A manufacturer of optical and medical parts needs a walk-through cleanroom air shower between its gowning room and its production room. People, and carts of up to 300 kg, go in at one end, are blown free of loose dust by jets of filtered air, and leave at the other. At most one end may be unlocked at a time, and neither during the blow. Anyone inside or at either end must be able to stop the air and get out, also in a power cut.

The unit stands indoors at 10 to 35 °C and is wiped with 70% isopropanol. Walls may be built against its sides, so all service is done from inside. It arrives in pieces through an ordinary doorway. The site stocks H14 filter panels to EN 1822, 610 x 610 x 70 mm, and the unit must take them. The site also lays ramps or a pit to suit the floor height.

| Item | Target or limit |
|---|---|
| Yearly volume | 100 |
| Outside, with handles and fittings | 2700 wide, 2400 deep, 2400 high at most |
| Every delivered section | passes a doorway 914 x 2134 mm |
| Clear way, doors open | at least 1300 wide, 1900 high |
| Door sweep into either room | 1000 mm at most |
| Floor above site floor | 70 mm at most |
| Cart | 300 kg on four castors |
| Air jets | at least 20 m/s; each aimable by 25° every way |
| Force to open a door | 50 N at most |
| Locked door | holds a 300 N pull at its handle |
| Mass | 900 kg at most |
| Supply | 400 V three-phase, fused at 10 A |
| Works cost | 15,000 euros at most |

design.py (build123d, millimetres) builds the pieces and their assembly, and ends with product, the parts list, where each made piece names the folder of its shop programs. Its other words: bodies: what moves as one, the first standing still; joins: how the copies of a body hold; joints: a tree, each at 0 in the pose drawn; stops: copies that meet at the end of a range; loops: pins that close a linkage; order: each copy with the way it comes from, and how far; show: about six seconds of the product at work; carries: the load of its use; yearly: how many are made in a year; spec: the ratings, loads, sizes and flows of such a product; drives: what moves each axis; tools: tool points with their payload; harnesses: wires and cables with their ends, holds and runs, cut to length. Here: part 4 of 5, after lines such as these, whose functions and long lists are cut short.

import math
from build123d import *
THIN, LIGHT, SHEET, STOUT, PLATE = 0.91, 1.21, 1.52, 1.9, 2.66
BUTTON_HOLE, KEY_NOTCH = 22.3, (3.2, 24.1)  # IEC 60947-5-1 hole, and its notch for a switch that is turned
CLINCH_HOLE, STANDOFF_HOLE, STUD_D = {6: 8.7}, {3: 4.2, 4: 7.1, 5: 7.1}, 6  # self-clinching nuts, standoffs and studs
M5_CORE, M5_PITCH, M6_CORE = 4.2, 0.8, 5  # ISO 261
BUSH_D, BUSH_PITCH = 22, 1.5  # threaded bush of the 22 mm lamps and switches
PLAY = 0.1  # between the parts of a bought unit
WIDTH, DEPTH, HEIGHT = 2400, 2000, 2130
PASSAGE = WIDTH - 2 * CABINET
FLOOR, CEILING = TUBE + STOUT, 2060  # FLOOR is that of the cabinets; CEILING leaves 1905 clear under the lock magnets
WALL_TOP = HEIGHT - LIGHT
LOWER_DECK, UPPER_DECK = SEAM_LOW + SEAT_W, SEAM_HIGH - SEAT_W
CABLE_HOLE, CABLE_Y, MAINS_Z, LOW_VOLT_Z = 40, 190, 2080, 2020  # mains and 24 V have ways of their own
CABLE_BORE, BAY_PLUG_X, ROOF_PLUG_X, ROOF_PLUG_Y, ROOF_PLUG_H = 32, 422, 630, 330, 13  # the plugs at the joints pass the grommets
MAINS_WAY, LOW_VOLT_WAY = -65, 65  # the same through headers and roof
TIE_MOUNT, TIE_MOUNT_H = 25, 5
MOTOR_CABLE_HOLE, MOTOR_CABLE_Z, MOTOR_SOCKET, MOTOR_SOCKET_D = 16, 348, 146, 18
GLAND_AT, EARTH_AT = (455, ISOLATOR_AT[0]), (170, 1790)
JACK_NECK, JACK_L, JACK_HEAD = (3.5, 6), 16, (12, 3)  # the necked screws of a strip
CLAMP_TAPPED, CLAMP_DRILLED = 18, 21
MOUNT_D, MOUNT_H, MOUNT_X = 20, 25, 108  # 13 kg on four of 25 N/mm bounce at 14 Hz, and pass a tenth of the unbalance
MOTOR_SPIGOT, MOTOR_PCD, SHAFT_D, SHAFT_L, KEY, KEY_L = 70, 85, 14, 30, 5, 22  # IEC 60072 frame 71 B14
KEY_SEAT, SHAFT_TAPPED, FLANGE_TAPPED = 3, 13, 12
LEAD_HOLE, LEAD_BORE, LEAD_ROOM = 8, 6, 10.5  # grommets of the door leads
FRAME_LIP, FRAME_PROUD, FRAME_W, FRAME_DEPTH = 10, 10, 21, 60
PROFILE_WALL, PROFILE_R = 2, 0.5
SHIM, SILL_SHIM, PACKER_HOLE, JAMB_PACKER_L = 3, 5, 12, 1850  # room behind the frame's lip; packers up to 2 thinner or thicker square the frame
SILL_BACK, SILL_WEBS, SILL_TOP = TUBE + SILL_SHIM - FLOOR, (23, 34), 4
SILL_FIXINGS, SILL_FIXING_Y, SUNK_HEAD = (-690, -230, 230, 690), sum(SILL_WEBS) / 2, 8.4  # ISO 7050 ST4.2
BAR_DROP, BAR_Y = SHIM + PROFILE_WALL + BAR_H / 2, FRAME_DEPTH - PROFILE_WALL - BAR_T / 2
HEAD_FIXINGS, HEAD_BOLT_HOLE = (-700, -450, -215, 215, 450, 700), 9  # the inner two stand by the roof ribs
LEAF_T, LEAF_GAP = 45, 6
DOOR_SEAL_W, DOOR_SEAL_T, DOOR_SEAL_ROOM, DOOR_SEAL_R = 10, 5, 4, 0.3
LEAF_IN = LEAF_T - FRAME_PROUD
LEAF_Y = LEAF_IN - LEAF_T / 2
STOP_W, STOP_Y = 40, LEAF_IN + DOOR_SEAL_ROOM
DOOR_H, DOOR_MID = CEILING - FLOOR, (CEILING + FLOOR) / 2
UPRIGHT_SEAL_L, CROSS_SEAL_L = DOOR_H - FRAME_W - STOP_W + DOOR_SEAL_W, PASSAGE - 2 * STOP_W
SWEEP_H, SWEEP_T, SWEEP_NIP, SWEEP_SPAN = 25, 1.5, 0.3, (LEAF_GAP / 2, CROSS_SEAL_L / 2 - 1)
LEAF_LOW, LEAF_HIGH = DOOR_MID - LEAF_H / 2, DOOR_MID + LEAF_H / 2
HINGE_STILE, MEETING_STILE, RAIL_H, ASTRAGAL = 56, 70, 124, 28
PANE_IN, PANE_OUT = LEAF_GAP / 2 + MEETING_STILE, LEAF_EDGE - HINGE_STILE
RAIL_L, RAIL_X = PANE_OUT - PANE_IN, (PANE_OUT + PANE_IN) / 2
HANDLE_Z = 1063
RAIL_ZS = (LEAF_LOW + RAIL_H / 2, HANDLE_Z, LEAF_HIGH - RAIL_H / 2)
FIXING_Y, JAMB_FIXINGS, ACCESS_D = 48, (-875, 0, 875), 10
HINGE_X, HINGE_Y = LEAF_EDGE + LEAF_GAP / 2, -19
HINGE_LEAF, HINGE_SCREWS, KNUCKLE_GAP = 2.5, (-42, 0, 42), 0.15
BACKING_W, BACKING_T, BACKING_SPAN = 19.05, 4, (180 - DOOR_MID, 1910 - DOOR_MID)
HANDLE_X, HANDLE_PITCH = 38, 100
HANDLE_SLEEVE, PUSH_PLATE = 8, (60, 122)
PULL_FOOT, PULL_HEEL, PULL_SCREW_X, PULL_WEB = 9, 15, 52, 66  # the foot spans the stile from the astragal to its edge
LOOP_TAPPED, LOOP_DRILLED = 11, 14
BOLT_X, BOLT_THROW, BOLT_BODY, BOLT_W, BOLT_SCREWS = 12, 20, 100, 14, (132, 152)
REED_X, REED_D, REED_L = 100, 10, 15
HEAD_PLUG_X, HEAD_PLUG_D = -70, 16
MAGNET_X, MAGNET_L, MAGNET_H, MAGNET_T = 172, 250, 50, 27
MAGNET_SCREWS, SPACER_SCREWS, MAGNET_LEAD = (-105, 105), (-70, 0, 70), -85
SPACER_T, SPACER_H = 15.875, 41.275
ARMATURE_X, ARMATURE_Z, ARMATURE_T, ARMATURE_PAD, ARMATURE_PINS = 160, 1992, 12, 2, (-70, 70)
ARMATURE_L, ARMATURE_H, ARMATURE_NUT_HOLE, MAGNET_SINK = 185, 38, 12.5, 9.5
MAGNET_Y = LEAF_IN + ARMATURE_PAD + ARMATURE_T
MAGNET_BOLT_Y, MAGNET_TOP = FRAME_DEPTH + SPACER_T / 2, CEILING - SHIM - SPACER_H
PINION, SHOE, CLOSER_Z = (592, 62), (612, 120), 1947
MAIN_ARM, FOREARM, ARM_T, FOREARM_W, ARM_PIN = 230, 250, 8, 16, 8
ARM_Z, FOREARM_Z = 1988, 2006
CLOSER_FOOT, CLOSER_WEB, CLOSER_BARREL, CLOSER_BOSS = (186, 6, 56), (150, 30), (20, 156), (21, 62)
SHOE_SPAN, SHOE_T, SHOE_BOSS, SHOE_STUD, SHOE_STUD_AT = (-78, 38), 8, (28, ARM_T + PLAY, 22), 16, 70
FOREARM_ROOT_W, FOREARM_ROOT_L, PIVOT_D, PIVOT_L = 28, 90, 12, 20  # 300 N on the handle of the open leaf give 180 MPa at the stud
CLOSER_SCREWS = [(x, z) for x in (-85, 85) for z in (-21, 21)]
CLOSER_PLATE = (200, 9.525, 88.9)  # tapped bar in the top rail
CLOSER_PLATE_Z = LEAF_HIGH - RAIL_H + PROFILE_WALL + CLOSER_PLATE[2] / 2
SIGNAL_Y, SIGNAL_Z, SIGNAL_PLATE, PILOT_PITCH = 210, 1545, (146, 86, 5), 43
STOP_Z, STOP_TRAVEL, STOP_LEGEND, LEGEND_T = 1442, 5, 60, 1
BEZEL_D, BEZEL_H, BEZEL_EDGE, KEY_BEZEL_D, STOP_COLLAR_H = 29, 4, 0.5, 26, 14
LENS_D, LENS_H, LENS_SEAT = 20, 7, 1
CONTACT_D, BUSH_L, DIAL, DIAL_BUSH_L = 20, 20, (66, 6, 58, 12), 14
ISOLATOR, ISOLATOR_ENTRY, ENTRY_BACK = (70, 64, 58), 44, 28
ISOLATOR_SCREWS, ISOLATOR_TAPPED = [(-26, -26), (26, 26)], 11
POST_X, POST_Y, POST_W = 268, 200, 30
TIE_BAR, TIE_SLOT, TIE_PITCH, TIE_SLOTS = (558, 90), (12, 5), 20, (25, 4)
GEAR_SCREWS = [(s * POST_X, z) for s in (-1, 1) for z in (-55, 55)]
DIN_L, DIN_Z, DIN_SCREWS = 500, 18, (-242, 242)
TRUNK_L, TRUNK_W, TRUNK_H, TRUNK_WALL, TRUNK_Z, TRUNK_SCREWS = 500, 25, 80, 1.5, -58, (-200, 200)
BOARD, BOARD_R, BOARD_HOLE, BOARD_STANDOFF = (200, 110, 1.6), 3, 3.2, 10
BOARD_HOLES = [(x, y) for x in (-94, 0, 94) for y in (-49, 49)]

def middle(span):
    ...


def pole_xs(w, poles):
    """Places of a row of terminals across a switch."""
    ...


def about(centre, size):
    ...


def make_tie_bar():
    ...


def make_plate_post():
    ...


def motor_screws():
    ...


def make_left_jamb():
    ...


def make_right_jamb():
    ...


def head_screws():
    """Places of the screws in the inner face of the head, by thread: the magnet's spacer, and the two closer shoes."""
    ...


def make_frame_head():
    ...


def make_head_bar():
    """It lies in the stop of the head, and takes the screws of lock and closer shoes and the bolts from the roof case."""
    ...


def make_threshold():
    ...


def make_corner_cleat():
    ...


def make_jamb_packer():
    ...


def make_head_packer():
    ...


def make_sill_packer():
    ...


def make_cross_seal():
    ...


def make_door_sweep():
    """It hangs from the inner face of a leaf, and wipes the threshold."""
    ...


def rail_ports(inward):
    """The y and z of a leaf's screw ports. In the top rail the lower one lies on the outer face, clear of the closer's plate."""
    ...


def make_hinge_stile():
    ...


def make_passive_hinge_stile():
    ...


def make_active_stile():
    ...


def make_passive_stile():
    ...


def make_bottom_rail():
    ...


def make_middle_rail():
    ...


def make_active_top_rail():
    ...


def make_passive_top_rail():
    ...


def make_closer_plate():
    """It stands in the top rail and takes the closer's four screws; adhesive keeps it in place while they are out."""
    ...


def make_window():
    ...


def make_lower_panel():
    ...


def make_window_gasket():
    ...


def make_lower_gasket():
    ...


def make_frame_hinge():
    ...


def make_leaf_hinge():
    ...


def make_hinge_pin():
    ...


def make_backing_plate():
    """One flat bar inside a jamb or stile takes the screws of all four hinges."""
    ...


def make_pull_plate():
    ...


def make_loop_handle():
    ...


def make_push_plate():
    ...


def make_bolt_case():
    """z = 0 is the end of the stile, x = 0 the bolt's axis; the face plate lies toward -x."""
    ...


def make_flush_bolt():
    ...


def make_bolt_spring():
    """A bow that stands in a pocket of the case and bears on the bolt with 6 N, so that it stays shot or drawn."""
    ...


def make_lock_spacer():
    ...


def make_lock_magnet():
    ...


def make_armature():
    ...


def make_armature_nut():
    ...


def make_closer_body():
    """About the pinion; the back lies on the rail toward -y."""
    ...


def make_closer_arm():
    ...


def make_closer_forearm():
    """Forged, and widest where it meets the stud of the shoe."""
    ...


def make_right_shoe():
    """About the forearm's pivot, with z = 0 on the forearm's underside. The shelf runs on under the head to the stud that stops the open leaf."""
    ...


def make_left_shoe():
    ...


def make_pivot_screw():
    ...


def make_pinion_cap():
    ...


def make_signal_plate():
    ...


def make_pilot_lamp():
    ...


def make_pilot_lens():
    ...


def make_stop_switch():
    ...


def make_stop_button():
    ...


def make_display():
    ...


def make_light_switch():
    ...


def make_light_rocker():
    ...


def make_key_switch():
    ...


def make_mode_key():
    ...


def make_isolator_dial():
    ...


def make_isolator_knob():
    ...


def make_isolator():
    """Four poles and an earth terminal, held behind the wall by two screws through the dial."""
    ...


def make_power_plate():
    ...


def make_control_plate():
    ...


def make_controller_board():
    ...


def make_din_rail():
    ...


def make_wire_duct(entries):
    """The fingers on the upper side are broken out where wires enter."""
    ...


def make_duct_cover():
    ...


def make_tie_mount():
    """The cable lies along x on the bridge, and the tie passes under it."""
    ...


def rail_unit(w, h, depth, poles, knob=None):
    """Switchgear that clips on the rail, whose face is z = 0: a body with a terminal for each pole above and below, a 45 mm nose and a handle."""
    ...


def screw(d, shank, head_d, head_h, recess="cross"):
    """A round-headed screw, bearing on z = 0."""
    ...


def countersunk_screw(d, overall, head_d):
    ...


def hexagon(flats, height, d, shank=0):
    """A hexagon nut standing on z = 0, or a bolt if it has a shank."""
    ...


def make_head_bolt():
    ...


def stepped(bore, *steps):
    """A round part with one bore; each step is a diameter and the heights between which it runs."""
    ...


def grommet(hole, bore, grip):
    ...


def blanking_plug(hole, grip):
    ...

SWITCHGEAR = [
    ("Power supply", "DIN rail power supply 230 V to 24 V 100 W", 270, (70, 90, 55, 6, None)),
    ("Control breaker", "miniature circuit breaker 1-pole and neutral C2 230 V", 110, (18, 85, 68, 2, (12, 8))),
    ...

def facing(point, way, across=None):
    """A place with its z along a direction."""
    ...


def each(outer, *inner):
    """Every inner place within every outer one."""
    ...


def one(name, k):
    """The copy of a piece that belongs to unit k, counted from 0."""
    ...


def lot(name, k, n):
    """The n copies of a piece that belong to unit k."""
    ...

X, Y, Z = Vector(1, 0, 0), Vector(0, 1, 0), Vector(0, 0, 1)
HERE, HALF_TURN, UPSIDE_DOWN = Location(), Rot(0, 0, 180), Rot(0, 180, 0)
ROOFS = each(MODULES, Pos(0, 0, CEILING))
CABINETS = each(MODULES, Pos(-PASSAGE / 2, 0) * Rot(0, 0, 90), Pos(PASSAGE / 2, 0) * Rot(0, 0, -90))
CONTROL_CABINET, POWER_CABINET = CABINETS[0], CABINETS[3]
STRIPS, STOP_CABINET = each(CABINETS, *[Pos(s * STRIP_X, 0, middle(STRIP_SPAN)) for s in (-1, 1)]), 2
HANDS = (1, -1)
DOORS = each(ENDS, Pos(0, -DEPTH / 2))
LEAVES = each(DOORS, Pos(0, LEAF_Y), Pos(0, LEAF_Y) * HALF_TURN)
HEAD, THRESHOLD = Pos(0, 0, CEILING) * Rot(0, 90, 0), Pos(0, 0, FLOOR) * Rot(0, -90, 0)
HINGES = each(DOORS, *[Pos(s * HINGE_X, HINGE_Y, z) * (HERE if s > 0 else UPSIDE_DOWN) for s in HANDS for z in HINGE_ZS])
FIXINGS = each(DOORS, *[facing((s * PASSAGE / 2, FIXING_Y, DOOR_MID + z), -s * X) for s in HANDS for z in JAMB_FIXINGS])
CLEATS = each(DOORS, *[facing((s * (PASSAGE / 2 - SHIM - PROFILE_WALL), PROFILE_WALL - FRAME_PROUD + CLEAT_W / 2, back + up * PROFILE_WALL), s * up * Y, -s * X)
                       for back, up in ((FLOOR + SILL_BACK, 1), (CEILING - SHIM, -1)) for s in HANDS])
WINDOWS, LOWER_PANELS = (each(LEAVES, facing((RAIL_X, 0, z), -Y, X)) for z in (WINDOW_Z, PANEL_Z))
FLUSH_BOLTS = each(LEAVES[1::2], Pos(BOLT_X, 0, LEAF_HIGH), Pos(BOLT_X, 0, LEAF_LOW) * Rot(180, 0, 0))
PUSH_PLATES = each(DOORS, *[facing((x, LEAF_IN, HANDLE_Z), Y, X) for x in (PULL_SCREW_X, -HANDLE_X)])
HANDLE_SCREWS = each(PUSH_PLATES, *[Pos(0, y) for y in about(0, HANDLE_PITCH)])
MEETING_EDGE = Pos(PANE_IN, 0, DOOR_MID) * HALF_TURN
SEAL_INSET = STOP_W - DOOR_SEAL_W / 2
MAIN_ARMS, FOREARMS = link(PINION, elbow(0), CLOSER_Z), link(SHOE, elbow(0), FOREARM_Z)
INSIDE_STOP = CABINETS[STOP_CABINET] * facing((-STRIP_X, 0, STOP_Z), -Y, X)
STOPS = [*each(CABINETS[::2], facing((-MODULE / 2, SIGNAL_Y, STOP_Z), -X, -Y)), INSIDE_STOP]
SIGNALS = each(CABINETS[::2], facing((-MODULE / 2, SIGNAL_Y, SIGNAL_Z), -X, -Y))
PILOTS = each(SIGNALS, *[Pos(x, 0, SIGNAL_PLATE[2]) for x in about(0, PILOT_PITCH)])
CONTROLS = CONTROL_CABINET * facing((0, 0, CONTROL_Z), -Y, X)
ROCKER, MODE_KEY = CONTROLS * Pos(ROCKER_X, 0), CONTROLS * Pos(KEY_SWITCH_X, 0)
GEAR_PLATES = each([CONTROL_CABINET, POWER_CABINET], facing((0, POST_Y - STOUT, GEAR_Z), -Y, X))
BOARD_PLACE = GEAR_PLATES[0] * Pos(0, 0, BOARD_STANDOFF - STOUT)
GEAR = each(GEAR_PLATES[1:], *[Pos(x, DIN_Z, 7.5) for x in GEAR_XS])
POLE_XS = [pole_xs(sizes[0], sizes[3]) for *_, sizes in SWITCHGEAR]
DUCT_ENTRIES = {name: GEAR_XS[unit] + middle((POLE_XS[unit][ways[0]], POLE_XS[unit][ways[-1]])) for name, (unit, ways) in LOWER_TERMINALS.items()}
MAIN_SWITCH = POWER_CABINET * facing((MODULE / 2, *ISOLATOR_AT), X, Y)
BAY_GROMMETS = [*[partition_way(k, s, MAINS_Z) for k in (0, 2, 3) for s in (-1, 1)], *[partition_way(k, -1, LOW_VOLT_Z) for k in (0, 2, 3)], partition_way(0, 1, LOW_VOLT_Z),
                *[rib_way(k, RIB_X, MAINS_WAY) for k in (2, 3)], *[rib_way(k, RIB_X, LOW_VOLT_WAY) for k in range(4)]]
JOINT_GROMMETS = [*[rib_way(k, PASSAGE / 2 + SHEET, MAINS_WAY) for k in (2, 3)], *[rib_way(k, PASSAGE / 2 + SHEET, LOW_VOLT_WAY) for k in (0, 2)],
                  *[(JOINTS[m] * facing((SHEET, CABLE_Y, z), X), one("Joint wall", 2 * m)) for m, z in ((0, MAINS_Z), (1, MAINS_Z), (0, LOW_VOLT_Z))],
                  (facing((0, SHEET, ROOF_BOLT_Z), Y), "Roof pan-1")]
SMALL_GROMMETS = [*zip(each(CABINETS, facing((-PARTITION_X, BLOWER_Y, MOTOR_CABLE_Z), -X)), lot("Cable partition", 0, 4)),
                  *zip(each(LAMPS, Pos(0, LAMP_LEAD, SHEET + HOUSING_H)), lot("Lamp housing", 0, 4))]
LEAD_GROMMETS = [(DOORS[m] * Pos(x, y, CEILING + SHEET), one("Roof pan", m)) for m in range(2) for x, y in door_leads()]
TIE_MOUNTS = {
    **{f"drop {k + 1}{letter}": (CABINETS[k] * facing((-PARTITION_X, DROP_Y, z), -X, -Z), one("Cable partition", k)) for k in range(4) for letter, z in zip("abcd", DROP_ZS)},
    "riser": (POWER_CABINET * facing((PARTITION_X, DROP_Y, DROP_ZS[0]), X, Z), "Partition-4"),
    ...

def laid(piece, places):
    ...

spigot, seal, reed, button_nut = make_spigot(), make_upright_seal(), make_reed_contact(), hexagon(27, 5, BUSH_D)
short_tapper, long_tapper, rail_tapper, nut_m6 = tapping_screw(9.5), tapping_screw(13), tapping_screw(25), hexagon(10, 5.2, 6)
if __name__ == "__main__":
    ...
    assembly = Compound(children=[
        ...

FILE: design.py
        *laid(make_right_jamb(), each(DOORS, Pos(PASSAGE / 2, 0, DOOR_MID))),  # Right jamb
        *laid(make_left_jamb(), each(DOORS, Pos(-PASSAGE / 2, 0, DOOR_MID))),  # Left jamb
        *laid(make_frame_head(), each(DOORS, HEAD)),  # Frame head
        *laid(make_threshold(), each(DOORS, THRESHOLD)),  # Threshold
        *laid(make_head_bar(), each(DOORS, HEAD * Pos(BAR_DROP, BAR_Y))),  # Head bar
        *laid(make_corner_cleat(), CLEATS),  # Corner cleat
        *laid(make_jamb_packer(), each(DOORS, Pos(PASSAGE / 2 - SHIM, 0, DOOR_MID), Pos(-PASSAGE / 2, 0, DOOR_MID))),  # Jamb packer
        *laid(make_head_packer(), each(DOORS, HEAD)),  # Head packer
        *laid(make_sill_packer(), each(DOORS, THRESHOLD * Pos(SILL_BACK - SILL_SHIM, 0))),  # Sill packer
        *laid(long_tapper, each(FIXINGS, Pos(0, 0, SHIM + PROFILE_WALL))),  # Frame screw
        *laid(make_head_bolt(), each(DOORS, *[Pos(x, BAR_Y, CEILING + SHEET) for x in HEAD_FIXINGS])),  # Head bolt
        *laid(countersunk_screw(4.2, 32, SUNK_HEAD), each(DOORS, *[Pos(x, SILL_FIXING_Y, FLOOR + FRAME_W) for x in SILL_FIXINGS])),  # Sill screw
        *laid(blanking_plug(ACCESS_D, PROFILE_WALL), each(FIXINGS, Pos(0, 0, STOP_W))),  # Frame cap
        *laid(blanking_plug(HEAD_PLUG_D, PROFILE_WALL), each(DOORS, facing((HEAD_PLUG_X, FRAME_DEPTH, CEILING - BAR_DROP), Y))),  # Head cap
        *laid(seal, each(DOORS, *[Pos(s * (PASSAGE / 2 - SEAL_INSET), STOP_Y, FLOOR + FRAME_W + UPRIGHT_SEAL_L / 2) * (HERE if s > 0 else UPSIDE_DOWN) for s in HANDS])),  # Upright seal
        *laid(seal, each(DOORS, Pos((DOOR_SEAL_W - ASTRAGAL) / 2, -FRAME_PROUD - DOOR_SEAL_ROOM, DOOR_MID) * HALF_TURN)),  # Upright seal
        *laid(make_cross_seal(), each(DOORS, HEAD * Pos(SEAL_INSET, STOP_Y) * UPSIDE_DOWN)),  # Cross seal
        *laid(make_door_sweep(), each(DOORS, *[Pos(s * middle(SWEEP_SPAN), LEAF_IN + SWEEP_T / 2, FLOOR + FRAME_W - SWEEP_NIP + SWEEP_H / 2) for s in HANDS])),  # Door sweep
        *laid(make_hinge_stile(), each(LEAVES[::2], Pos(PANE_OUT, 0, DOOR_MID))),  # Hinge stile
        *laid(make_passive_hinge_stile(), each(LEAVES[1::2], Pos(PANE_OUT, 0, DOOR_MID))),  # Passive hinge stile
        *laid(make_active_stile(), each(LEAVES[::2], MEETING_EDGE)),  # Active stile
        *laid(make_passive_stile(), each(LEAVES[1::2], MEETING_EDGE)),  # Passive stile
        *laid(make_bottom_rail(), each(LEAVES, Pos(RAIL_X, 0, RAIL_ZS[0]))),  # Bottom rail
        *laid(make_middle_rail(), each(LEAVES, Pos(RAIL_X, 0, RAIL_ZS[1]))),  # Middle rail

        *laid(make_active_top_rail(), each(LEAVES[::2], Pos(RAIL_X, 0, RAIL_ZS[2]))),  # Active top rail
        *laid(make_passive_top_rail(), each(LEAVES[1::2], Pos(RAIL_X, 0, RAIL_ZS[2]))),  # Passive top rail
        *laid(make_closer_plate(), each(DOORS, *[Pos(s * PINION[0], LEAF_IN - PROFILE_WALL - CLOSER_PLATE[1] / 2, CLOSER_PLATE_Z) for s in HANDS])),  # Closer plate
        *laid(rail_tapper, [leaf * facing((x, y, z), way) for leaf, inward in zip(LEAVES, HANDS * 2) for x, way in ((PANE_OUT + PROFILE_WALL, X), (PANE_IN - PROFILE_WALL, -X)) for y, z in rail_ports(inward)]),  # Rail screw
        *laid(make_window(), WINDOWS),  # Window
        *laid(make_lower_panel(), LOWER_PANELS),  # Lower panel
        *laid(make_window_gasket(), WINDOWS),  # Window gasket
        *laid(make_lower_gasket(), LOWER_PANELS),  # Lower gasket
        *laid(make_frame_hinge(), HINGES),  # Frame hinge
        *laid(make_leaf_hinge(), HINGES),  # Leaf hinge
        *laid(make_hinge_pin(), HINGES),  # Hinge pin
        *laid(make_backing_plate(), [place for s in HANDS for place in each(LEAVES, Pos(HINGE_X + s * ((LEAF_GAP + BACKING_T) / 2 + PROFILE_WALL), 0, DOOR_MID))]),  # Backing plate
        *laid(countersunk_screw(4, 10, 8.96), [place for s in HANDS for place in each(HINGES, *[facing((s * (LEAF_GAP / 2 - HINGE_LEAF), LEAF_Y - HINGE_Y, z), -s * X) for z in HINGE_SCREWS])]),  # Hinge screw
        *laid(make_pull_plate(), each(DOORS, Pos(0, -FRAME_PROUD, HANDLE_Z))),  # Pull plate
        *laid(make_loop_handle(), each(DOORS, Pos(-HANDLE_X, -FRAME_PROUD, HANDLE_Z))),  # Loop handle
        *laid(make_push_plate(), PUSH_PLATES),  # Push plate
        *laid(stepped(5.3, (HANDLE_SLEEVE, PROFILE_WALL - LEAF_T, 0)), HANDLE_SCREWS),  # Handle sleeve
        *laid(screw(5, 55, 9.5, 3.7), each(HANDLE_SCREWS, Pos(0, 0, SHEET))),  # Handle screw
        *laid(make_bolt_case(), FLUSH_BOLTS),  # Bolt case
        *laid(make_flush_bolt(), FLUSH_BOLTS),  # Flush bolt
        *laid(make_bolt_spring(), FLUSH_BOLTS),  # Bolt spring
        *laid(countersunk_screw(4.2, 13, SUNK_HEAD), each(FLUSH_BOLTS, *[facing((LEAF_GAP / 2 - BOLT_X - HINGE_LEAF, 0, -z), -X) for z in BOLT_SCREWS])),  # Case screw
        *laid(reed, each(DOORS, *[facing((s * REED_X, LEAF_Y, CEILING - FRAME_W), -Z) for s in HANDS])),  # Reed contact
        *laid(reed, each(LEAVES, Pos(REED_X, 0, LEAF_HIGH))),  # Reed magnet
        *laid(make_lock_spacer(), each(DOORS, Pos(MAGNET_X, MAGNET_BOLT_Y, MAGNET_TOP))),  # Lock spacer
        *laid(screw(6, 30, 10.5, 3.3, "socket"), each(DOORS, *[facing((x, FRAME_DEPTH + SPACER_T, CEILING - BAR_DROP), Y) for x in head_screws()[6]])),  # Spacer screw
        *laid(make_lock_magnet(), each(DOORS, Pos(MAGNET_X, MAGNET_Y, MAGNET_TOP))),  # Lock magnet
        *laid(screw(5, 50, 8.5, 5, "cap"), each(DOORS, *[facing((MAGNET_X + x, MAGNET_BOLT_Y, MAGNET_TOP - MAGNET_H + MAGNET_SINK), -Z) for x in MAGNET_SCREWS])),  # Lock screw
        *laid(screw(8, 25, 14, 4.4, "socket"), each(DOORS, *[facing((x, FRAME_DEPTH + SHOE_T, CEILING - BAR_DROP), Y) for x in head_screws()[8]])),  # Shoe screw
        *laid(make_armature(), each(DOORS, Pos(ARMATURE_X, MAGNET_Y, ARMATURE_Z))),  # Armature
        *laid(stepped(8.5, (22, -0.2, ARMATURE_PAD + 0.2)), each(DOORS, facing((ARMATURE_X, LEAF_IN, ARMATURE_Z), Y))),  # Armature pad
        *laid(make_armature_nut(), each(DOORS, facing((ARMATURE_X, -FRAME_PROUD, ARMATURE_Z), -Y))),  # Armature nut
        *laid(countersunk_screw(8, 35, 17.92), each(DOORS, facing((ARMATURE_X, MAGNET_Y, ARMATURE_Z), Y))),  # Armature screw
        *laid(make_closer_body(), each(DOORS, *[Pos(s * PINION[0], PINION[1], CLOSER_Z) for s in HANDS])),  # Closer body
        *laid(screw(5, 16, 9.5, 2.75, "socket"), each(DOORS, *[facing((s * PINION[0] + x, LEAF_IN + CLOSER_FOOT[1], CLOSER_Z + z), Y) for s in HANDS for x, z in CLOSER_SCREWS])),  # Closer screw
        *laid(make_closer_arm(), MAIN_ARMS),  # Closer arm
        *laid(make_closer_forearm(), FOREARMS),  # Closer forearm
        *laid(make_pinion_cap(), each(MAIN_ARMS[::2], Pos(0, 0, -32))),  # Pinion cap
        *laid(make_right_shoe(), each(DOORS, Pos(*SHOE, FOREARM_Z))),  # Right shoe
        *laid(make_left_shoe(), each(DOORS, Pos(-SHOE[0], SHOE[1], FOREARM_Z))),  # Left shoe
        *laid(make_pivot_screw(), each(FOREARMS, facing((0, 0, -0.1), -Z))),  # Pivot screw
        *laid(make_signal_plate(), SIGNALS),  # Signal plate
        *laid(make_pilot_lamp(), PILOTS),  # Pilot lamp
        *laid(make_pilot_lens(), each(PILOTS[::2], Pos(0, 0, LENS_SEAT))),  # Red lens
        *laid(make_pilot_lens(), each(PILOTS[1::2], Pos(0, 0, LENS_SEAT))),  # Green lens
        *laid(stepped(BUTTON_HOLE, (STOP_LEGEND, 0, LEGEND_T)), STOPS),  # Stop legend
        *laid(make_stop_switch(), each(STOPS, Pos(0, 0, LEGEND_T))),  # Stop switch
        *laid(make_stop_button(), each(STOPS, Pos(0, 0, LEGEND_T))),  # Stop button
        *laid(button_nut, each(PILOTS, facing((0, 0, -SIGNAL_PLATE[2] - SHEET), -Z)) + each(STOPS[:2], facing((0, 0, -SHEET), -Z)) + each([INSIDE_STOP, MODE_KEY], facing((0, 0, -LIGHT), -Z))),  # Button nut
        CONTROLS * make_display(),  # Display-1
        ROCKER * make_light_switch(),  # Light switch-1
        ROCKER * make_light_rocker(),  # Light rocker-1
        MODE_KEY * make_key_switch(),  # Key switch-1
        MODE_KEY * make_mode_key(),  # Mode key-1
        *laid(make_plate_post(), each(each([CONTROL_CABINET, POWER_CABINET], Pos(0, POST_Y, (WALL_TOP + UPPER_DECK + SHEET) / 2)), *each([HERE, UPSIDE_DOWN], Pos(-POST_X - POST_W / 2, 0)))),  # Plate post
        *laid(make_tie_bar(), each([CONTROL_CABINET, POWER_CABINET], facing((0, POST_Y, (MAINS_Z + LOW_VOLT_Z) / 2), -Y, X))),  # Tie bar
        GEAR_PLATES[0] * make_control_plate(),  # Control plate-1
        GEAR_PLATES[1] * make_power_plate(),  # Power plate-1
        *laid(short_tapper, each(GEAR_PLATES, *[Pos(x, y) for x, y in GEAR_SCREWS])),  # Plate screw
        GEAR_PLATES[1] * Pos(0, TRUNK_Z) * make_wire_duct(DUCT_ENTRIES.values()),  # Wire duct-1
        GEAR_PLATES[1] * Pos(0, TRUNK_Z, TRUNK_H) * make_duct_cover(),  # Duct cover-1
        GEAR_PLATES[1] * Pos(0, DIN_Z) * make_din_rail(),  # DIN rail-1
        *laid(short_tapper, each(GEAR_PLATES[1:], *[Pos(x, TRUNK_Z, TRUNK_WALL) for x in TRUNK_SCREWS], *[Pos(x, DIN_Z, 1) for x in DIN_SCREWS])),  # Duct screw
        *laid(stepped(3, (STANDOFF_HOLE[3], 0, BOARD_STANDOFF)), each([BOARD_PLACE], *[Pos(x, y, -BOARD_STANDOFF) for x, y in BOARD_HOLES])),  # Board standoff
        BOARD_PLACE * make_controller_board(),  # Controller board-1
        *laid(screw(3, 6, 5.6, 2.4), each([BOARD_PLACE], *[Pos(x, y, BOARD[2]) for x, y in BOARD_HOLES])),  # Board screw
        GEAR[0] * rail_unit(*SWITCHGEAR[0][3]),  # Power supply-1
        GEAR[1] * rail_unit(*SWITCHGEAR[1][3]),  # Control breaker-1
        *laid(rail_unit(*SWITCHGEAR[2][3]), GEAR[2:6]),  # Motor breaker
        GEAR[6] * rail_unit(*SWITCHGEAR[6][3]),  # Contactor-1
        GEAR[7] * rail_unit(*SWITCHGEAR[7][3]),  # Terminal row-1
        MAIN_SWITCH * make_isolator_dial(),  # Isolator dial-1
        MAIN_SWITCH * make_isolator_knob(),  # Isolator knob-1
        MAIN_SWITCH * Pos(0, 0, -SHEET) * make_isolator(),  # Isolator-1
        *laid(screw(4, 16, 8, 3.1), each([MAIN_SWITCH], *[Pos(x, y, DIAL[1]) for x, y in ISOLATOR_SCREWS])),  # Isolator screw
        POWER_CABINET * Pos(*GLAND_AT, HEIGHT) * stepped(10, (16, -8, 0), (21, 0, 25)),  # Mains gland-1
        POWER_CABINET * facing((*GLAND_AT, WALL_TOP), -Z) * hexagon(22, 5, 16),  # Gland nut-1
        *laid(grommet(CABLE_HOLE, CABLE_BORE, SHEET), [place for place, _ in BAY_GROMMETS]),  # Bay grommet
        *laid(grommet(CABLE_HOLE, CABLE_BORE, 2 * SHEET), [place for place, _ in JOINT_GROMMETS]),  # Joint grommet
        *laid(grommet(MOTOR_CABLE_HOLE, 8.5, SHEET), [place for place, _ in SMALL_GROMMETS]),  # Small grommet
        *laid(grommet(LEAD_HOLE, LEAD_BORE, SHEET), [place for place, _ in LEAD_GROMMETS]),  # Lead grommet
        *laid(make_tie_mount(), [place for place, _ in TIE_MOUNTS.values()]),  # Tie mount
    ])


# The product


def spot(place, *point):
    return [round(c, 3) for c in (place * Pos(*point)).position]


def way(place, direction):
    return [round(c, 6) + 0.0 for c in (place * Pos(direction)).position - place.position]


def put(copies, direction=None, travel=60, place=HERE, **more):
    """A step of the order; the direction is given within a place."""
    step = {"put": [copies] if isinstance(copies, str) else list(copies), **more}
    return step if direction is None else {**step, "from": way(place, direction), "travel": travel}


def made(material, finish, *names, **more):
    return {name: {"folder": name.lower().replace(" ", "_"), "material": material, "finish": finish, **more} for name in names}


def bought(what, finish, *names, **more):
    return {name: {"bought": what, "finish": finish, **more} for name in names}


def thread(male, d, pitch, start, end, at=(0, 0)):
    return {"male": male, "d": d, "pitch": pitch, "from": [*at, start], "to": [*at, end]}


def end_walls(k):
    """The walls at the -x and the +x end of cabinet k."""
    return (one("Joint wall", k), ("End wall-1", "Mains wall-1")[k // 2]) if k % 2 else (one("Signal wall", k // 2), one("Joint wall", k))


def leaf_parts(k):
    """Meeting stile, top rail and closer shoe of leaf k."""
    hand, side = ("Passive", "Left") if k % 2 else ("Active", "Right")
    return one(f"{hand} stile", k // 2), one(f"{hand} top rail", k // 2), one(f"{side} shoe", k // 2)


def closer_arm(k):
    """The pinion and main arm of leaf k; those of the active leaves are capped below."""
    return [one("Closer arm", k)] + ([] if k % 2 else [one("Pinion cap", k // 2)])


WHITE, ANODISED, STAINLESS, ZINC = "#eef0f0 paint", "aluminium", "stainless steel", "zinc steel"
MOTOR = "three-phase motor IEC 71 B14, 400 V 370 W 2800 rpm, sealed bearings, M12 power socket"
CLOSER = "hydraulic door closer EN 1154 size 3 with adjustable backcheck and forged heavy-duty parallel arm"
HEPA = "H14 HEPA panel filter EN 1822, 610 x 610 x 70, potted and scan-tested, with face mesh and foam gasket"
LOCK = "magnetic lock 24 V 6 W 2700 N"
HINGE = "stainless loose-pin butt hinge 114 mm"
FLUSH_BOLT = "flush bolt 162 x 19 with friction spring, throw 20"
STOP = "emergency stop button 22 mm, latching, 2 NC contacts 24 V 3 A"
PILOT = "LED pilot lamp 22 mm 24 V 0.5 W"
ROCKER_SWITCH, KEY_SWITCH = "snap-in rocker switch 30 x 22, 24 V 10 A", "key switch 22 mm, two positions, 24 V 3 A"
MAIN_HANDLE = "lockable rotary handle for two-screw front mounting, two positions"
BLOWER_BAR, BLOWER_RPM, BLOWER_TORQUE = 0.008, 2800, 1.26
TOPS = [*lot("Cabinet top", 0, 3), "Mains top-1"]
COVERS = ["Control cover-1", *lot("Bay cover", 0, 3)]
CABLE_STRIPS = lot("Cable strip", 0, 3)
CABLE_STRIPS.insert(STOP_CABINET, "Stop strip-1")
POSTS = {0: lot("Plate post", 0, 2), 3: lot("Plate post", 1, 2)}
TIE_BARS = {0: "Tie bar-1", 3: "Tie bar-2"}
END_NAMES = ("entry", "exit")
LEAF_NAMES = [f"{end} {hand}" for end in END_NAMES for hand in ("active", "passive")]
ENTRY_BOLTS = ("entry passive top bolt", "entry passive bottom bolt")
GEAR_COPIES = [one(name, [row[0] for row in SWITCHGEAR[:k]].count(name)) for k, (name, *_) in enumerate(SWITCHGEAR)]

pieces = {
    **made("mild steel S235", WHITE, "Base beam", "Base side", "Base joist", "Anchor lug", "Spigot", "Lifting bridge"),
    **made("mild steel S235", WHITE, "Clamp post", threads=[thread(False, 5, M5_PITCH, 0, -CLAMP_TAPPED)]),
    **made("stainless steel 304", STAINLESS, "Floor sheet", "Push plate", "Backing plate"),
    # Zinc under the powder keeps rust from the laps and corners that no powder reaches.
    **made("galvanised steel DX51D", WHITE, "Cabinet bottom", "Signal wall", "End wall", "Mains wall", "Joint wall", "Outer skin", "Cabinet top", "Mains top", "Cabinet header", "Cabinet sill",
           "Partition", "Cable partition", "Upper deck", "Plate post", "Tie bar",
           "Side strip", "Cable strip", "Stop strip", "Nozzle panel", "Panel stiffener", "Return grille", "Control cover", "Bay cover",
           "Scroll back plate", "Scroll inlet plate", "Scroll wrap", "Outlet plate", "Roof pan", "Roof rib", "Lamp housing"),
    # The filter box has no zinc to boil in its seams.
    **made("steel DC01", WHITE, "Lower deck", "Box front", "Box back", "Box side", "Box ledge", "Seat rib"),
    **made("aluminium 5052-H32", WHITE, "Roof lid"),
    **made("galvanised steel DX51D", ZINC, "Clamp bar", "Impeller disc", "Impeller ring", "Control plate", "Power plate"),
    **made("galvanised steel DX51D", ZINC, "Impeller vane", set=True),
    **made("free-cutting steel 11SMnPb30", ZINC, "Impeller hub"),
    **made("aluminium 5052-H32", "aluminium", "Inlet ring"),
    **made("steel DC01", ZINC, "Inlet guard"),
    **made("ABS", "light grey plastic", "Jamb packer", "Head packer", "Sill packer"),
    **made("stainless steel 304", "chrome", "Nozzle ball", "Nozzle spout"),
    **made("stainless steel 304", "chrome", "Nozzle socket", set=True),
    **made("stainless steel 304", STAINLESS, "Nozzle ring"),
    **made("aluminium 6063-T6", ANODISED, "Right jamb", "Left jamb", "Frame head", "Threshold",
           "Hinge stile", "Passive hinge stile", "Active stile", "Passive stile", "Bottom rail", "Middle rail", "Active top rail", "Passive top rail"),
    **made("aluminium 6063-T6", ANODISED, "Pull plate", threads=[{"male": False, "d": 5, "pitch": M5_PITCH, "from": [PULL_SCREW_X, 0, z], "to": [PULL_SCREW_X, -PULL_FOOT, z]} for z in about(0, HANDLE_PITCH)]),
    **made("stainless steel 304", STAINLESS, "Loop handle", threads=[{"male": False, "d": 5, "pitch": M5_PITCH, "from": [0, 0, z], "to": [0, -LOOP_TAPPED, z]} for z in about(0, HANDLE_PITCH)]),
    **made("aluminium 6061-T6", "dark grey paint", "Lock spacer"),
    **made("phenolic laminate", "#e4e5e1 plastic", "Lower panel"),
    **made("acrylic", "white plastic", "Diffuser", "Signal plate"),
    **made("aluminium 6061-T6", "aluminium", "Head bar", "Closer plate"),
    **made("aluminium 6063-T6", "aluminium", "Corner cleat"),
    **made("rubber EPDM", "grey rubber", "Door sweep"),
    **made("foam", "black rubber", "Upright seal", "Cross seal"),
    **made("FR4", "green plastic", "Controller board"),
    **bought("toughened safety glass 684 x 804 x 5", "clear", "Window", material="glass", grams=6870),
    **bought("wrap-round finned glazing channel for 5 mm panes, 3 m off the roll", "grey rubber", "Window gasket", material="rubber EPDM", grams=238),
    **bought("wrap-round finned glazing channel for 5 mm panes, 3.05 m off the roll", "grey rubber", "Lower gasket", material="rubber EPDM", grams=240),
    **bought("aluminium honeycomb floor panel, 20 core between 1 mm skins, cut to size", "aluminium", "Floor core", material="aluminium honeycomb", grams=11000),
    **bought("neutral-cure silicone sealant", "light grey plastic", "Joint sealant", material="silicone", grams=340),
    **bought("polyurethane seam sealant", "light grey plastic", "Box sealant", material="rubber PU", grams=125),
    **bought(HEPA, ANODISED, "Filter frame", material="aluminium 6063-T6", grams=1800),
    **bought(HEPA, "white plastic", "Filter pack", material="glass fibre paper", grams=1700),
    **bought(HEPA, "black rubber", "Filter gasket", material="foam", grams=28),
    **bought("disposable G4 panel air filter 622 x 495 x 22, nonwoven polyester on a wire grid in a bonded frame", "white plastic", "Prefilter", material="polyester felt", grams=350),
    **bought("self-adhesive EPDM foam tape 12 x 5", "black rubber", "Panel gasket", material="foam", grams=30),
    **bought("self-adhesive V-profile fin seal 8 x 4, 4 m off the roll", "grey rubber", "Strip gasket", material="rubber EPDM", grams=51),
    **bought("self-adhesive soft foam tape 12 x 3", "grey rubber", "Lid gasket", material="foam", grams=20),
    **bought("soft EPDM sponge cord ring 115 x 5, ASTM D1056 2A1", "black rubber", "Nozzle seal", material="foam", grams=1.5),
    **bought("flexible air duct hose 102 mm with plain cuffs", "grey plastic", "Duct hose", material="TPU", grams=130, flexible=True),
    **bought("worm-drive hose clamp 90 to 110 mm, DIN 3017", STAINLESS, "Hose clamp", grams=35),
    **bought("anti-vibration mount 20 x 25, 40 Shore A, 25 N/mm, M6 both ends", "black rubber", "Rubber mount", grams=20, threads=[thread(False, 6, 1, 0, 9), thread(False, 6, 1, MOUNT_H, MOUNT_H - 9)]),
    **bought(MOTOR, "#3d5f86 paint", "Motor case", grams=4200, threads=[thread(False, 6, 1, 0, -FLANGE_TAPPED, at) for at in motor_screws()]),
    **bought(MOTOR, "steel", "Motor shaft", grams=1600, threads=[thread(False, 5, M5_PITCH, SHAFT_L, SHAFT_L - SHAFT_TAPPED)]),
    **bought("parallel key DIN 6885 B 5 x 5 x 22", "steel", "Shaft key", grams=4),
    **bought("wide washer 5.3 x 20 x 1.5", ZINC, "Shaft washer", grams=3),
    **bought("flush blind rivet nut M8", ZINC, "Rivet nut", grams=6, threads=[thread(False, 8, 1.25, 0, -16)]),
    **bought("hexagon weld nut DIN 929 M10", WHITE, "Lifting nut", material="mild steel S235", grams=11, threads=[thread(False, 10, 1.5, 0, 8)]),
    **bought("STANDOFF M5x25", ZINC, "Panel standoff"),
    **bought("STANDOFF M4x25", ZINC, "Grille standoff"),
    **bought("STANDOFF M5x5", ZINC, "Flange standoff"),
    **bought("STANDOFF M3x10", ZINC, "Board standoff"),
    **bought("self-clinching keyhole standoff 7.1 x 25", STAINLESS, "Grille hanger", grams=8),
    **bought("STUD M5x20", ZINC, "Panel pin"),
    **bought("CLINCH M6", ZINC, "Roof nut"),
    **bought("STUD M6x10", ZINC, "Mount stud"),
    **bought("STUD M6x16", ZINC, "Earth stud"),
    **bought("flanged earthing weld stud M6 x 16", ZINC, "Earth weld stud", material="mild steel S235", grams=4, threads=[thread(True, STUD_D, 1, SHEET, 16)]),
    **bought("RIVET 4x5", ZINC, "Hub rivet"),
    **bought("ISO4762 M8x16", ZINC, "Base screw"),
    **bought("ISO4762 M6x10", ZINC, "Mount screw"),
    **bought("ISO4762 M5x12", ZINC, "Shaft screw"),
    **bought("ISO4762 M5x20", ZINC, "Clamp screw"),
    **bought("ISO4762 M5x50", STAINLESS, "Lock screw"),
    **bought("ISO4017 M8x16", ZINC, "Joint bolt"),
    **bought("ISO4017 M6x12", ZINC, "Roof bolt"),
    **bought("serrated flange bolt DIN 6921 M6 x 20", ZINC, "Head bolt", grams=8, threads=[thread(True, 6, 1, 0, -20)]),
    **bought("ISO4032 M8", ZINC, "Joint nut"),
    **bought("ISO4032 M6", ZINC, "Roof joint nut", "Earth nut"),
    **bought("ISO7380 M5x8", ZINC, "Panel screw"),
    **bought("ISO7380 M4x12", STAINLESS, "Grille screw"),
    **bought("ISO7380 M5x16", STAINLESS, "Closer screw"),
    **bought("ISO7380 M6x12", ZINC, "Motor screw"),
    **bought("ISO7380 M6x30", STAINLESS, "Spacer screw"),
    **bought("ISO7380 M8x25", STAINLESS, "Shoe screw"),
    **bought("ISO7380 M10x16", STAINLESS, "Lifting plug"),
    **bought("captive truss-head screw M5 x 16 with a waisted shank", STAINLESS, "Strip screw", grams=4, threads=[thread(True, 5, M5_PITCH, -JACK_NECK[1], -JACK_L)]),
    **bought("ISO7045 M5x55", STAINLESS, "Handle screw"),
    **bought("ISO7045 M4x8", STAINLESS, "Inlet screw"),
    **bought("ISO7045 M4x16", STAINLESS, "Isolator screw"),
    **bought("ISO7045 M3x6", ZINC, "Board screw"),
    **bought("ISO10642 M4x10", STAINLESS, "Hinge screw"),
    **bought("ISO10642 M8x35", ZINC, "Armature screw"),
    **bought("TAPPING 4.2x9.5", STAINLESS, "Lid screw", "Plate screw", "Duct screw"),
    **bought("TAPPING 4.2x13", STAINLESS, "Frame screw"),
    **bought("TAPPING 4.2x13", WHITE, "Diffuser screw"),
    **bought("TAPPING 4.2x25", STAINLESS, "Rail screw"),
    **bought("TAPPING 4.2x32", STAINLESS, "Floor screw"),
    **bought("countersunk tapping screw ISO 7050 ST4.2 x 32", STAINLESS, "Sill screw", grams=2.8, threads=[thread(True, 4.2, -1.4, -2.1, -32)]),
    **bought("countersunk tapping screw ISO 7050 ST4.2 x 13", STAINLESS, "Case screw", grams=1.3, threads=[thread(True, 4.2, -1.4, -2.1, -13)]),
    **bought("spacer sleeve 5.3 x 8 x 43", "aluminium", "Handle sleeve", material="aluminium 6061-T6", grams=3),
    **bought("snap-in blanking cap 32 mm", "black plastic", "Anchor cap", material="LDPE", grams=3),
    **bought("snap-in blanking cap 16 mm", "black plastic", "Head cap", material="LDPE", grams=1),
    **bought("snap-in blanking cap 10 mm", "light grey plastic", "Frame cap", material="LDPE", grams=0.4),
    **bought(HINGE + ", frame half", STAINLESS, "Frame hinge", grams=165),
    **bought(HINGE + ", door half", STAINLESS, "Leaf hinge", grams=135),
    **bought(HINGE + ", knurled pin", STAINLESS, "Hinge pin", grams=45),
    **bought(FLUSH_BOLT, STAINLESS, "Bolt case", grams=90),
    **bought(FLUSH_BOLT, STAINLESS, "Flush bolt", grams=45),
    **bought(FLUSH_BOLT, STAINLESS, "Bolt spring", material="stainless spring steel 301", grams=0.6, flexible=True),
    **bought("snap-in reed contact 10 mm, 24 V 0.5 A", "white plastic", "Reed contact", material="ABS", grams=4),
    **bought("snap-in actuating magnet 10 mm", "white plastic", "Reed magnet", material="ABS", grams=5),
    **bought(LOCK, ANODISED, "Lock magnet", grams=1600),
    **bought("armature plate 185 x 38 x 12 with guide pins", ZINC, "Armature", grams=650),
    **bought("rubber washer 8.5 x 22 x 2.4", "black rubber", "Armature pad", material="rubber EPDM", grams=1),
    **bought("dome-head sleeve nut M8 x 43", "blackened steel", "Armature nut", grams=35, threads=[thread(False, 8, 1.25, PROFILE_WALL - LEAF_T, -15)]),
    **bought(CLOSER, "#8f9593 paint", "Closer body", grams=950),
    **bought(CLOSER, "#8f9593 paint", "Closer arm", grams=390),
    **bought(CLOSER, "#8f9593 paint", "Closer forearm", material="steel C45", grams=390),
    **bought("forged parallel arm bracket with stop stud", "#8f9593 paint", "Right shoe", "Left shoe", material="steel C45", grams=640, threads=[thread(False, 10, 1.5, *SHOE_BOSS[1:])]),
    **bought("shoulder screw 12 x 8, M10", STAINLESS, "Pivot screw", grams=22, threads=[thread(True, 10, 1.5, -ARM_T - 2 * PLAY, -PIVOT_L)]),
    **bought(CLOSER, "dark grey plastic", "Pinion cap", grams=8),
    **bought("self-adhesive LED light module 500 x 40, 24 V 12 W", "white plastic", "LED module", grams=110),
    **bought(PILOT, "black plastic", "Pilot lamp", grams=18, threads=[thread(True, BUSH_D, BUSH_PITCH, 0, -BUSH_L), thread(False, LENS_D, 0.75, BEZEL_H, LENS_SEAT)]),
    **bought(PILOT, "#d8321e plastic", "Red lens", grams=2, threads=[thread(True, LENS_D, 0.75, BEZEL_H - LENS_SEAT, 0)]),
    **bought(PILOT, "#1d3f2a plastic", "Green lens", grams=2, threads=[thread(True, LENS_D, 0.75, BEZEL_H - LENS_SEAT, 0)]),
    **bought("round legend disc 60 mm", "#dcbc32 plastic", "Stop legend", grams=3),
    **bought(STOP, "black plastic", "Stop switch", grams=30, threads=[thread(True, BUSH_D, BUSH_PITCH, 0, -BUSH_L)]),
    **bought(STOP, "#c8202a plastic", "Stop button", grams=15),
    **bought("panel nut M22 x 1.5", "black plastic", "Button nut", grams=2, threads=[thread(False, BUSH_D, BUSH_PITCH, 0, 5)]),
    **bought("snap-in LCD display with six keys, serial, 24 V 1.5 W", "black plastic", "Display", grams=160),
    **bought(ROCKER_SWITCH, "black plastic", "Light switch", "Light rocker", grams=7),
    **bought(KEY_SWITCH, "black plastic", "Key switch", grams=30, threads=[thread(True, BUSH_D, BUSH_PITCH, 0, -BUSH_L)]),
    **bought(KEY_SWITCH, "black plastic", "Mode key", grams=12),
    **bought(MAIN_HANDLE, "#dcbc32 plastic", "Isolator dial", grams=45),
    **bought(MAIN_HANDLE, "#c8202a plastic", "Isolator knob", grams=20),
    **bought("switch disconnector 4-pole 20 A 400 V with earth terminal, panel mounting", "light grey plastic", "Isolator", grams=210, threads=[thread(False, 4, 0.7, 0, -ISOLATOR_TAPPED, at) for at in ISOLATOR_SCREWS]),
    **bought("mounting rail EN 60715 TH 35-7.5, 500 long", ZINC, "DIN rail", grams=165),
    **bought("slotted wiring duct 25 x 80, 500 long", "grey plastic", "Wire duct", material="PVC", grams=130),
    **bought("snap-on cover for 25 mm wiring duct, 500 long", "grey plastic", "Duct cover", material="PVC", grams=30),
    **bought("self-adhesive cable tie mount 25 x 25", "white plastic", "Tie mount", material="PA6", grams=2),
    **{name: {"bought": what, "finish": "light grey plastic", "material": "PA6 V0", "grams": grams} for name, what, grams, _ in SWITCHGEAR},
    **bought("GLAND M16", "light grey plastic", "Mains gland"),
    **bought("gland lock nut M16 x 1.5", "light grey plastic", "Gland nut", grams=2, threads=[thread(False, 16, 1.5, 0, 5)]),
    **bought("grommet for a 40 hole in 1.5 sheet", "black rubber", "Bay grommet", material="rubber EPDM", grams=4),
    **bought("grommet for a 40 hole in 3 sheet", "black rubber", "Joint grommet", material="rubber EPDM", grams=4),
    **bought("grommet for a 16 hole in 1.5 sheet", "black rubber", "Small grommet", material="rubber EPDM", grams=2),
    **bought("grommet for an 8 hole in 1.5 sheet", "black rubber", "Lead grommet", material="rubber EPDM", grams=0.5),
}
bodies, joins, joints, stops, loops, drives, harnesses, order = {"frame": []}, [], [], [], [], [], [], []


def join(kind, first, *others):
    joins.extend([first, other, kind] for other in others)


def joint(name, kind, on, moves, copies, at, axis, **more):
    bodies[moves] = copies
    joints.append({"name": name, "type": kind, "on": on, "moves": moves, "at": at, "axis": axis, **more})


def group(name, *steps):
    order.append({"group": name, "steps": list(steps)})
    return "@" + name


# Air: return grille > G4 prefilter > inlet guard > blower > hose > filter box > H14 filter > plenum > six nozzles, in each cabinet.
#   At 25 m/s a nozzle passes 64 m3/h, so a blower gives 380 m3/h against 780 Pa: 375 for the jets, 250 for a spent filter and 155 for the rest.
#   Its wheel runs at 26 m/s and takes 200 W of the motor's 370. The chamber's air changes 230 times an hour.

# Wiring
# Mains: 400 V, three phases and neutral, 4.3 A, fused at 10 A in the building. Gland > isolator > terminal row > contactor > four motor
#   breakers set to 1 A > terminal row > a 4G1 cable to each blower motor. An earth wire runs beside each cable to its cabinet's stud.
#   The roof case that the motor cables cross and the switchgear's cover have earth wires and studs of their own. The other panels, the
#   strips and the lids are bare under their screws, and a screw earths each floor to its base.
#   The wheels turn anticlockwise seen from the shaft's end, so L1, L2, L3 go to U, W, V (IEC 60034-8); they cross below the breakers.
# 24 V: L1 and N > 2 A control breaker > 100 W supply > control link > board; 2.8 A with everything on. Three quick 1.6 A
#   fuses on the board feed the controls (0.8 A) and the lights of each roof (1 A); the supply's limit of 4.5 A opens one within 2 s.
#   The supply's second minus terminal is earthed (PELV, EN 60204-1), so an earth fault in the stop chain opens the fuse. Supply and
#   coil have sheathed cables of their own, which keep out of the duct and off the terminal row.
# Outputs of the board: two lock magnets of 0.25 A, the contactor coil of 0.1 A, four lights of 0.5 A, four pilot lamps and the display.
# Every harness stays in one cabinet or roof case: at each joint a tail passes the grommet to a latching plug pair, with sockets on the
#   fed side. The round 630 V pairs of the motor cables have earth pins that make first, and glands with a hole for each lead.
#   No plug at a joint fits its neighbour.
# The roof looms reach the lights, and by six plugs the leads of the magnets and reed contacts. The control cover and the strip with the
#   inside stop come 400 out of the wall on their leads, and are then unplugged.
# Inputs: four reed contacts, light rocker and mode key. The stop buttons at the entry, at the exit and inside lie in series between +24V
#   and SAFE, which alone feeds the coil and the magnets, so each of them stops the blowers and frees both ends whatever the processor does.


def signal_circuits(m):
    """Each device at end m with its two nets, the colour of its second wire and its current."""
    end, chain = END_NAMES[m].upper(), ("+24V", "STOP", "SAFE")
    return [(f"stop {m + 1}", *chain[m:m + 2], "orange", 0.6), (f"red {m + 1}", "+24V", f"{end}_RED", "pink", 0.02), (f"green {m + 1}", "+24V", f"{end}_GREEN", "grey", 0.02)]


def roof_circuits(m):
    end = END_NAMES[m].upper()
    return [*[(f"light {k + 1}", f"{end}_24V", "LIGHTS", "black", 0.5) for k in (2 * m, 2 * m + 1)], (f"lock {m + 1}", "SAFE", f"{end}_LOCK", "violet", 0.25),
            *[(f"reed {k + 1}", "+24V", f"REED{k + 1}", "white", 0.001) for k in (2 * m, 2 * m + 1)]]


PLUGS = {
    "J1": [("supply", "VIN", "GND", "blue", 2.8), ("coil", "SAFE", "COIL", "black", 0.1)],
    "J2": signal_circuits(0),
    "J3": roof_circuits(0),
    "J4": roof_circuits(1) + signal_circuits(1),
    "J5": [("display", "+24V", "GND", "blue", 0.06), ("display", "TX", "RX", "grey", 0.001), ("rocker", "+24V", "ROCKER", "white", 0.001), ("key", "+24V", "KEY", "white", 0.001)],
}
IN_SERIES = {"stop 2": ("stop 3", "STOP_LINK")}  # a second device in the same circuit, and the net between them
PHASES = [("L1", "brown"), ("L2", "black"), ("L3", "grey")]
MAINS_CORES = [*PHASES, ("N", "blue"), ("PE", "green-yellow")]
MOTOR_POLES, FED_POLES = "UVW", "UWV"  # a motor's terminals, and those that L1, L2 and L3 reach
MAINS_AMPS, MOTOR_AMPS, SUPPLY_AMPS = 4.3, 0.95, 0.5
EARTH_WIRE, MOTOR_PAIR = "1.5 mm2 green-yellow", "M17 6"


def terminals(copy, place, points, out, by="ferrule"):
    """Wire ends at points within a place, numbered from 1."""
    centre = sum(map(Vector, points), Vector()) / len(points)
    return {"on": copy, "by": by, "at": spot(place, *centre), "out": way(place, out), "pins": {str(n + 1): spot(place, *point) for n, point in enumerate(points)}}

def terminal_pair(copy, place, back, pitch=8, by="ferrule"):
    return terminals(copy, place, [(x, 0, -back) for x in about(0, pitch)], -Z, by)


def gear_terminals(unit, side, ways):
    """Some terminals in the top (1) or the bottom (-1) of a unit on the rail."""
    _, h, depth, *_ = SWITCHGEAR[unit][3]
    return terminals(GEAR_COPIES[unit], GEAR[unit], [(POLE_XS[unit][n], side * h / 2, depth - ENTRY_BACK) for n in ways], side * Y)


def isolator_terminals(side):
    w, h, _ = ISOLATOR
    return terminals("Isolator-1", MAIN_SWITCH, [(x, side * h / 2, -SHEET - ISOLATOR_ENTRY) for x in pole_xs(w, 5)], side * Y)


def plugs(*refs):
    return {ref: {"board": "Controller board-1", "ref": ref} for ref in refs}


def tie_mount(name):
    return one("Tie mount", list(TIE_MOUNTS).index(name))


def tied(bundle, *names):
    """Ties that hold a bundle of this diameter on the mounts named."""
    return {name: {"tie": tie_mount(name), "at": spot(TIE_MOUNTS[name][0], 0, 0, TIE_MOUNT_H + bundle / 2), "along": way(TIE_MOUNTS[name][0], X)} for name in names}


def bar_tie(k, x, z, bundle, along=-X):
    return {"tie": TIE_BARS[k], "at": spot(CABINETS[k], x, POST_Y - SHEET - bundle / 2, z), "along": way(CABINETS[k], along)}


def bundled(*via, cover="ties"):
    return {"via": list(via), "cover": cover}


def braided(*via):
    """Trunks of eight wires or more run in expandable polyester braid."""
    return bundled(*via, cover="braid")


def cable(kind, start, end, cores, amps, first=1, last=1):
    return {"kind": kind, "from": start, "to": end, "cores": [[net, str(first + n), str(last + n), colour, 0 if net == "PE" else amps] for n, (net, colour) in enumerate(cores)]}


def wire_pair(feed, back, colour):
    """Pin, net and colour of the two wires to a device."""
    return (1, feed, "red" if feed.endswith("24V") else "brown"), (2, back, colour)


def device_wires(plug, circuits):
    """Two wires from a plug to each of its devices."""
    wires, devices = [], [circuit[0] for circuit in circuits]
    for n, (device, feed, back, colour, amps) in enumerate(circuits):
        first, (last, between) = 2 * devices[:n].count(device), IN_SERIES.get(device, (device, None))
        for end, (pin, net, shade) in zip((device, last), wire_pair(feed, back, colour)):
            wires.append([net, f"{plug}.{2 * n + pin}", f"{end}.{first + pin}", f"0.5 mm2 {shade}", amps])
        if between:
            wires.append([between, f"{device}.2", f"{last}.1", "0.5 mm2 brown", amps])
    return wires


def through_wires(start, end, circuits, skipped=0):
    """Two wires for each circuit that runs on from plug to plug; so many circuits come before them in the first."""
    return [[net, f"{start}.{2 * (skipped + n) + pin}", f"{end}.{2 * n + pin}", f"0.5 mm2 {shade}", amps]
            for n, (_, feed, back, colour, amps) in enumerate(circuits) for pin, net, shade in wire_pair(feed, back, colour)]


def plug_pair(kind, place, *ends, **more):
    """The two halves of an inline pair, by harness and end; the first one's wires leave along the place's z."""
    return {end: {"by": kind, "at": spot(place), "out": way(place, s * Z), "row": way(place, X), "mates": mate, **more} for end, mate, s in zip(ends, ends[::-1], HANDS)}


def in_bay(k, z):
    return CABINETS[k] * facing((BAY_PLUG_X, CABLE_Y, z), X, Y)


def in_roof(m, side, y):
    return ROOFS[m] * facing((side * ROOF_PLUG_X, y, ROOF_PLUG_H), side * X, Y)


def twin_pairs(side, *ends):
    """The pairs of blowers 2 and 3, side by side at one end of the exit's roof case."""
    second, third = (plug_pair(MOTOR_PAIR, in_roof(1, side, MAINS_WAY + s * ROOF_PLUG_H), *[f"{end} {n}" for end in ends], keyed=f"insert coding {n}") for n, s in zip((2, 3), HANDS))
    return {**second, **third}


PAIRS = {
    **plug_pair(MOTOR_PAIR, in_bay(0, MAINS_Z), "Left blowers.out", "Blower 1.in"),
    **plug_pair("Mini-Fit 2x2", in_bay(0, LOW_VOLT_Z), "Control link.out", "Control feed.in"),
    **twin_pairs(1, "Right feed.out", "Roof crossing.in"),
    **twin_pairs(-1, "Right blowers.in", "Roof crossing.out"),
    **plug_pair(MOTOR_PAIR, in_bay(2, MAINS_Z), "Blower 2.in", "Right blowers.out"),
    **plug_pair("Micro-Fit 2x5", in_roof(0, -1, LOW_VOLT_WAY - TIE_PITCH), "Roof feed.entry", "Entry roof.entry"),
    **plug_pair("Micro-Fit 2x8", in_roof(0, -1, LOW_VOLT_WAY + TIE_PITCH), "Roof feed.exit", "Entry roof.exit"),
    **plug_pair("Micro-Fit 2x8", ROOFS[0] * facing((0, ROOF_PLUG_Y, ROOF_PLUG_H), Y, X), "Exit roof.in", "Entry roof.out"),
    **plug_pair("Micro-Fit 2x3", in_roof(1, -1, LOW_VOLT_WAY), "Exit signals.in", "Exit roof.out"),
    **plug_pair("Micro-Fit 2", TIE_MOUNTS["strip"][0] * facing((50, 0, ROOF_PLUG_H), X, Y), "Exit signals.stop 3", "Inside stop.in"),
}


def halves(name):
    """The plugs by which a harness meets its neighbours."""
    return {key.partition(".")[2]: end for key, end in PAIRS.items() if key.startswith(f"{name}.")}
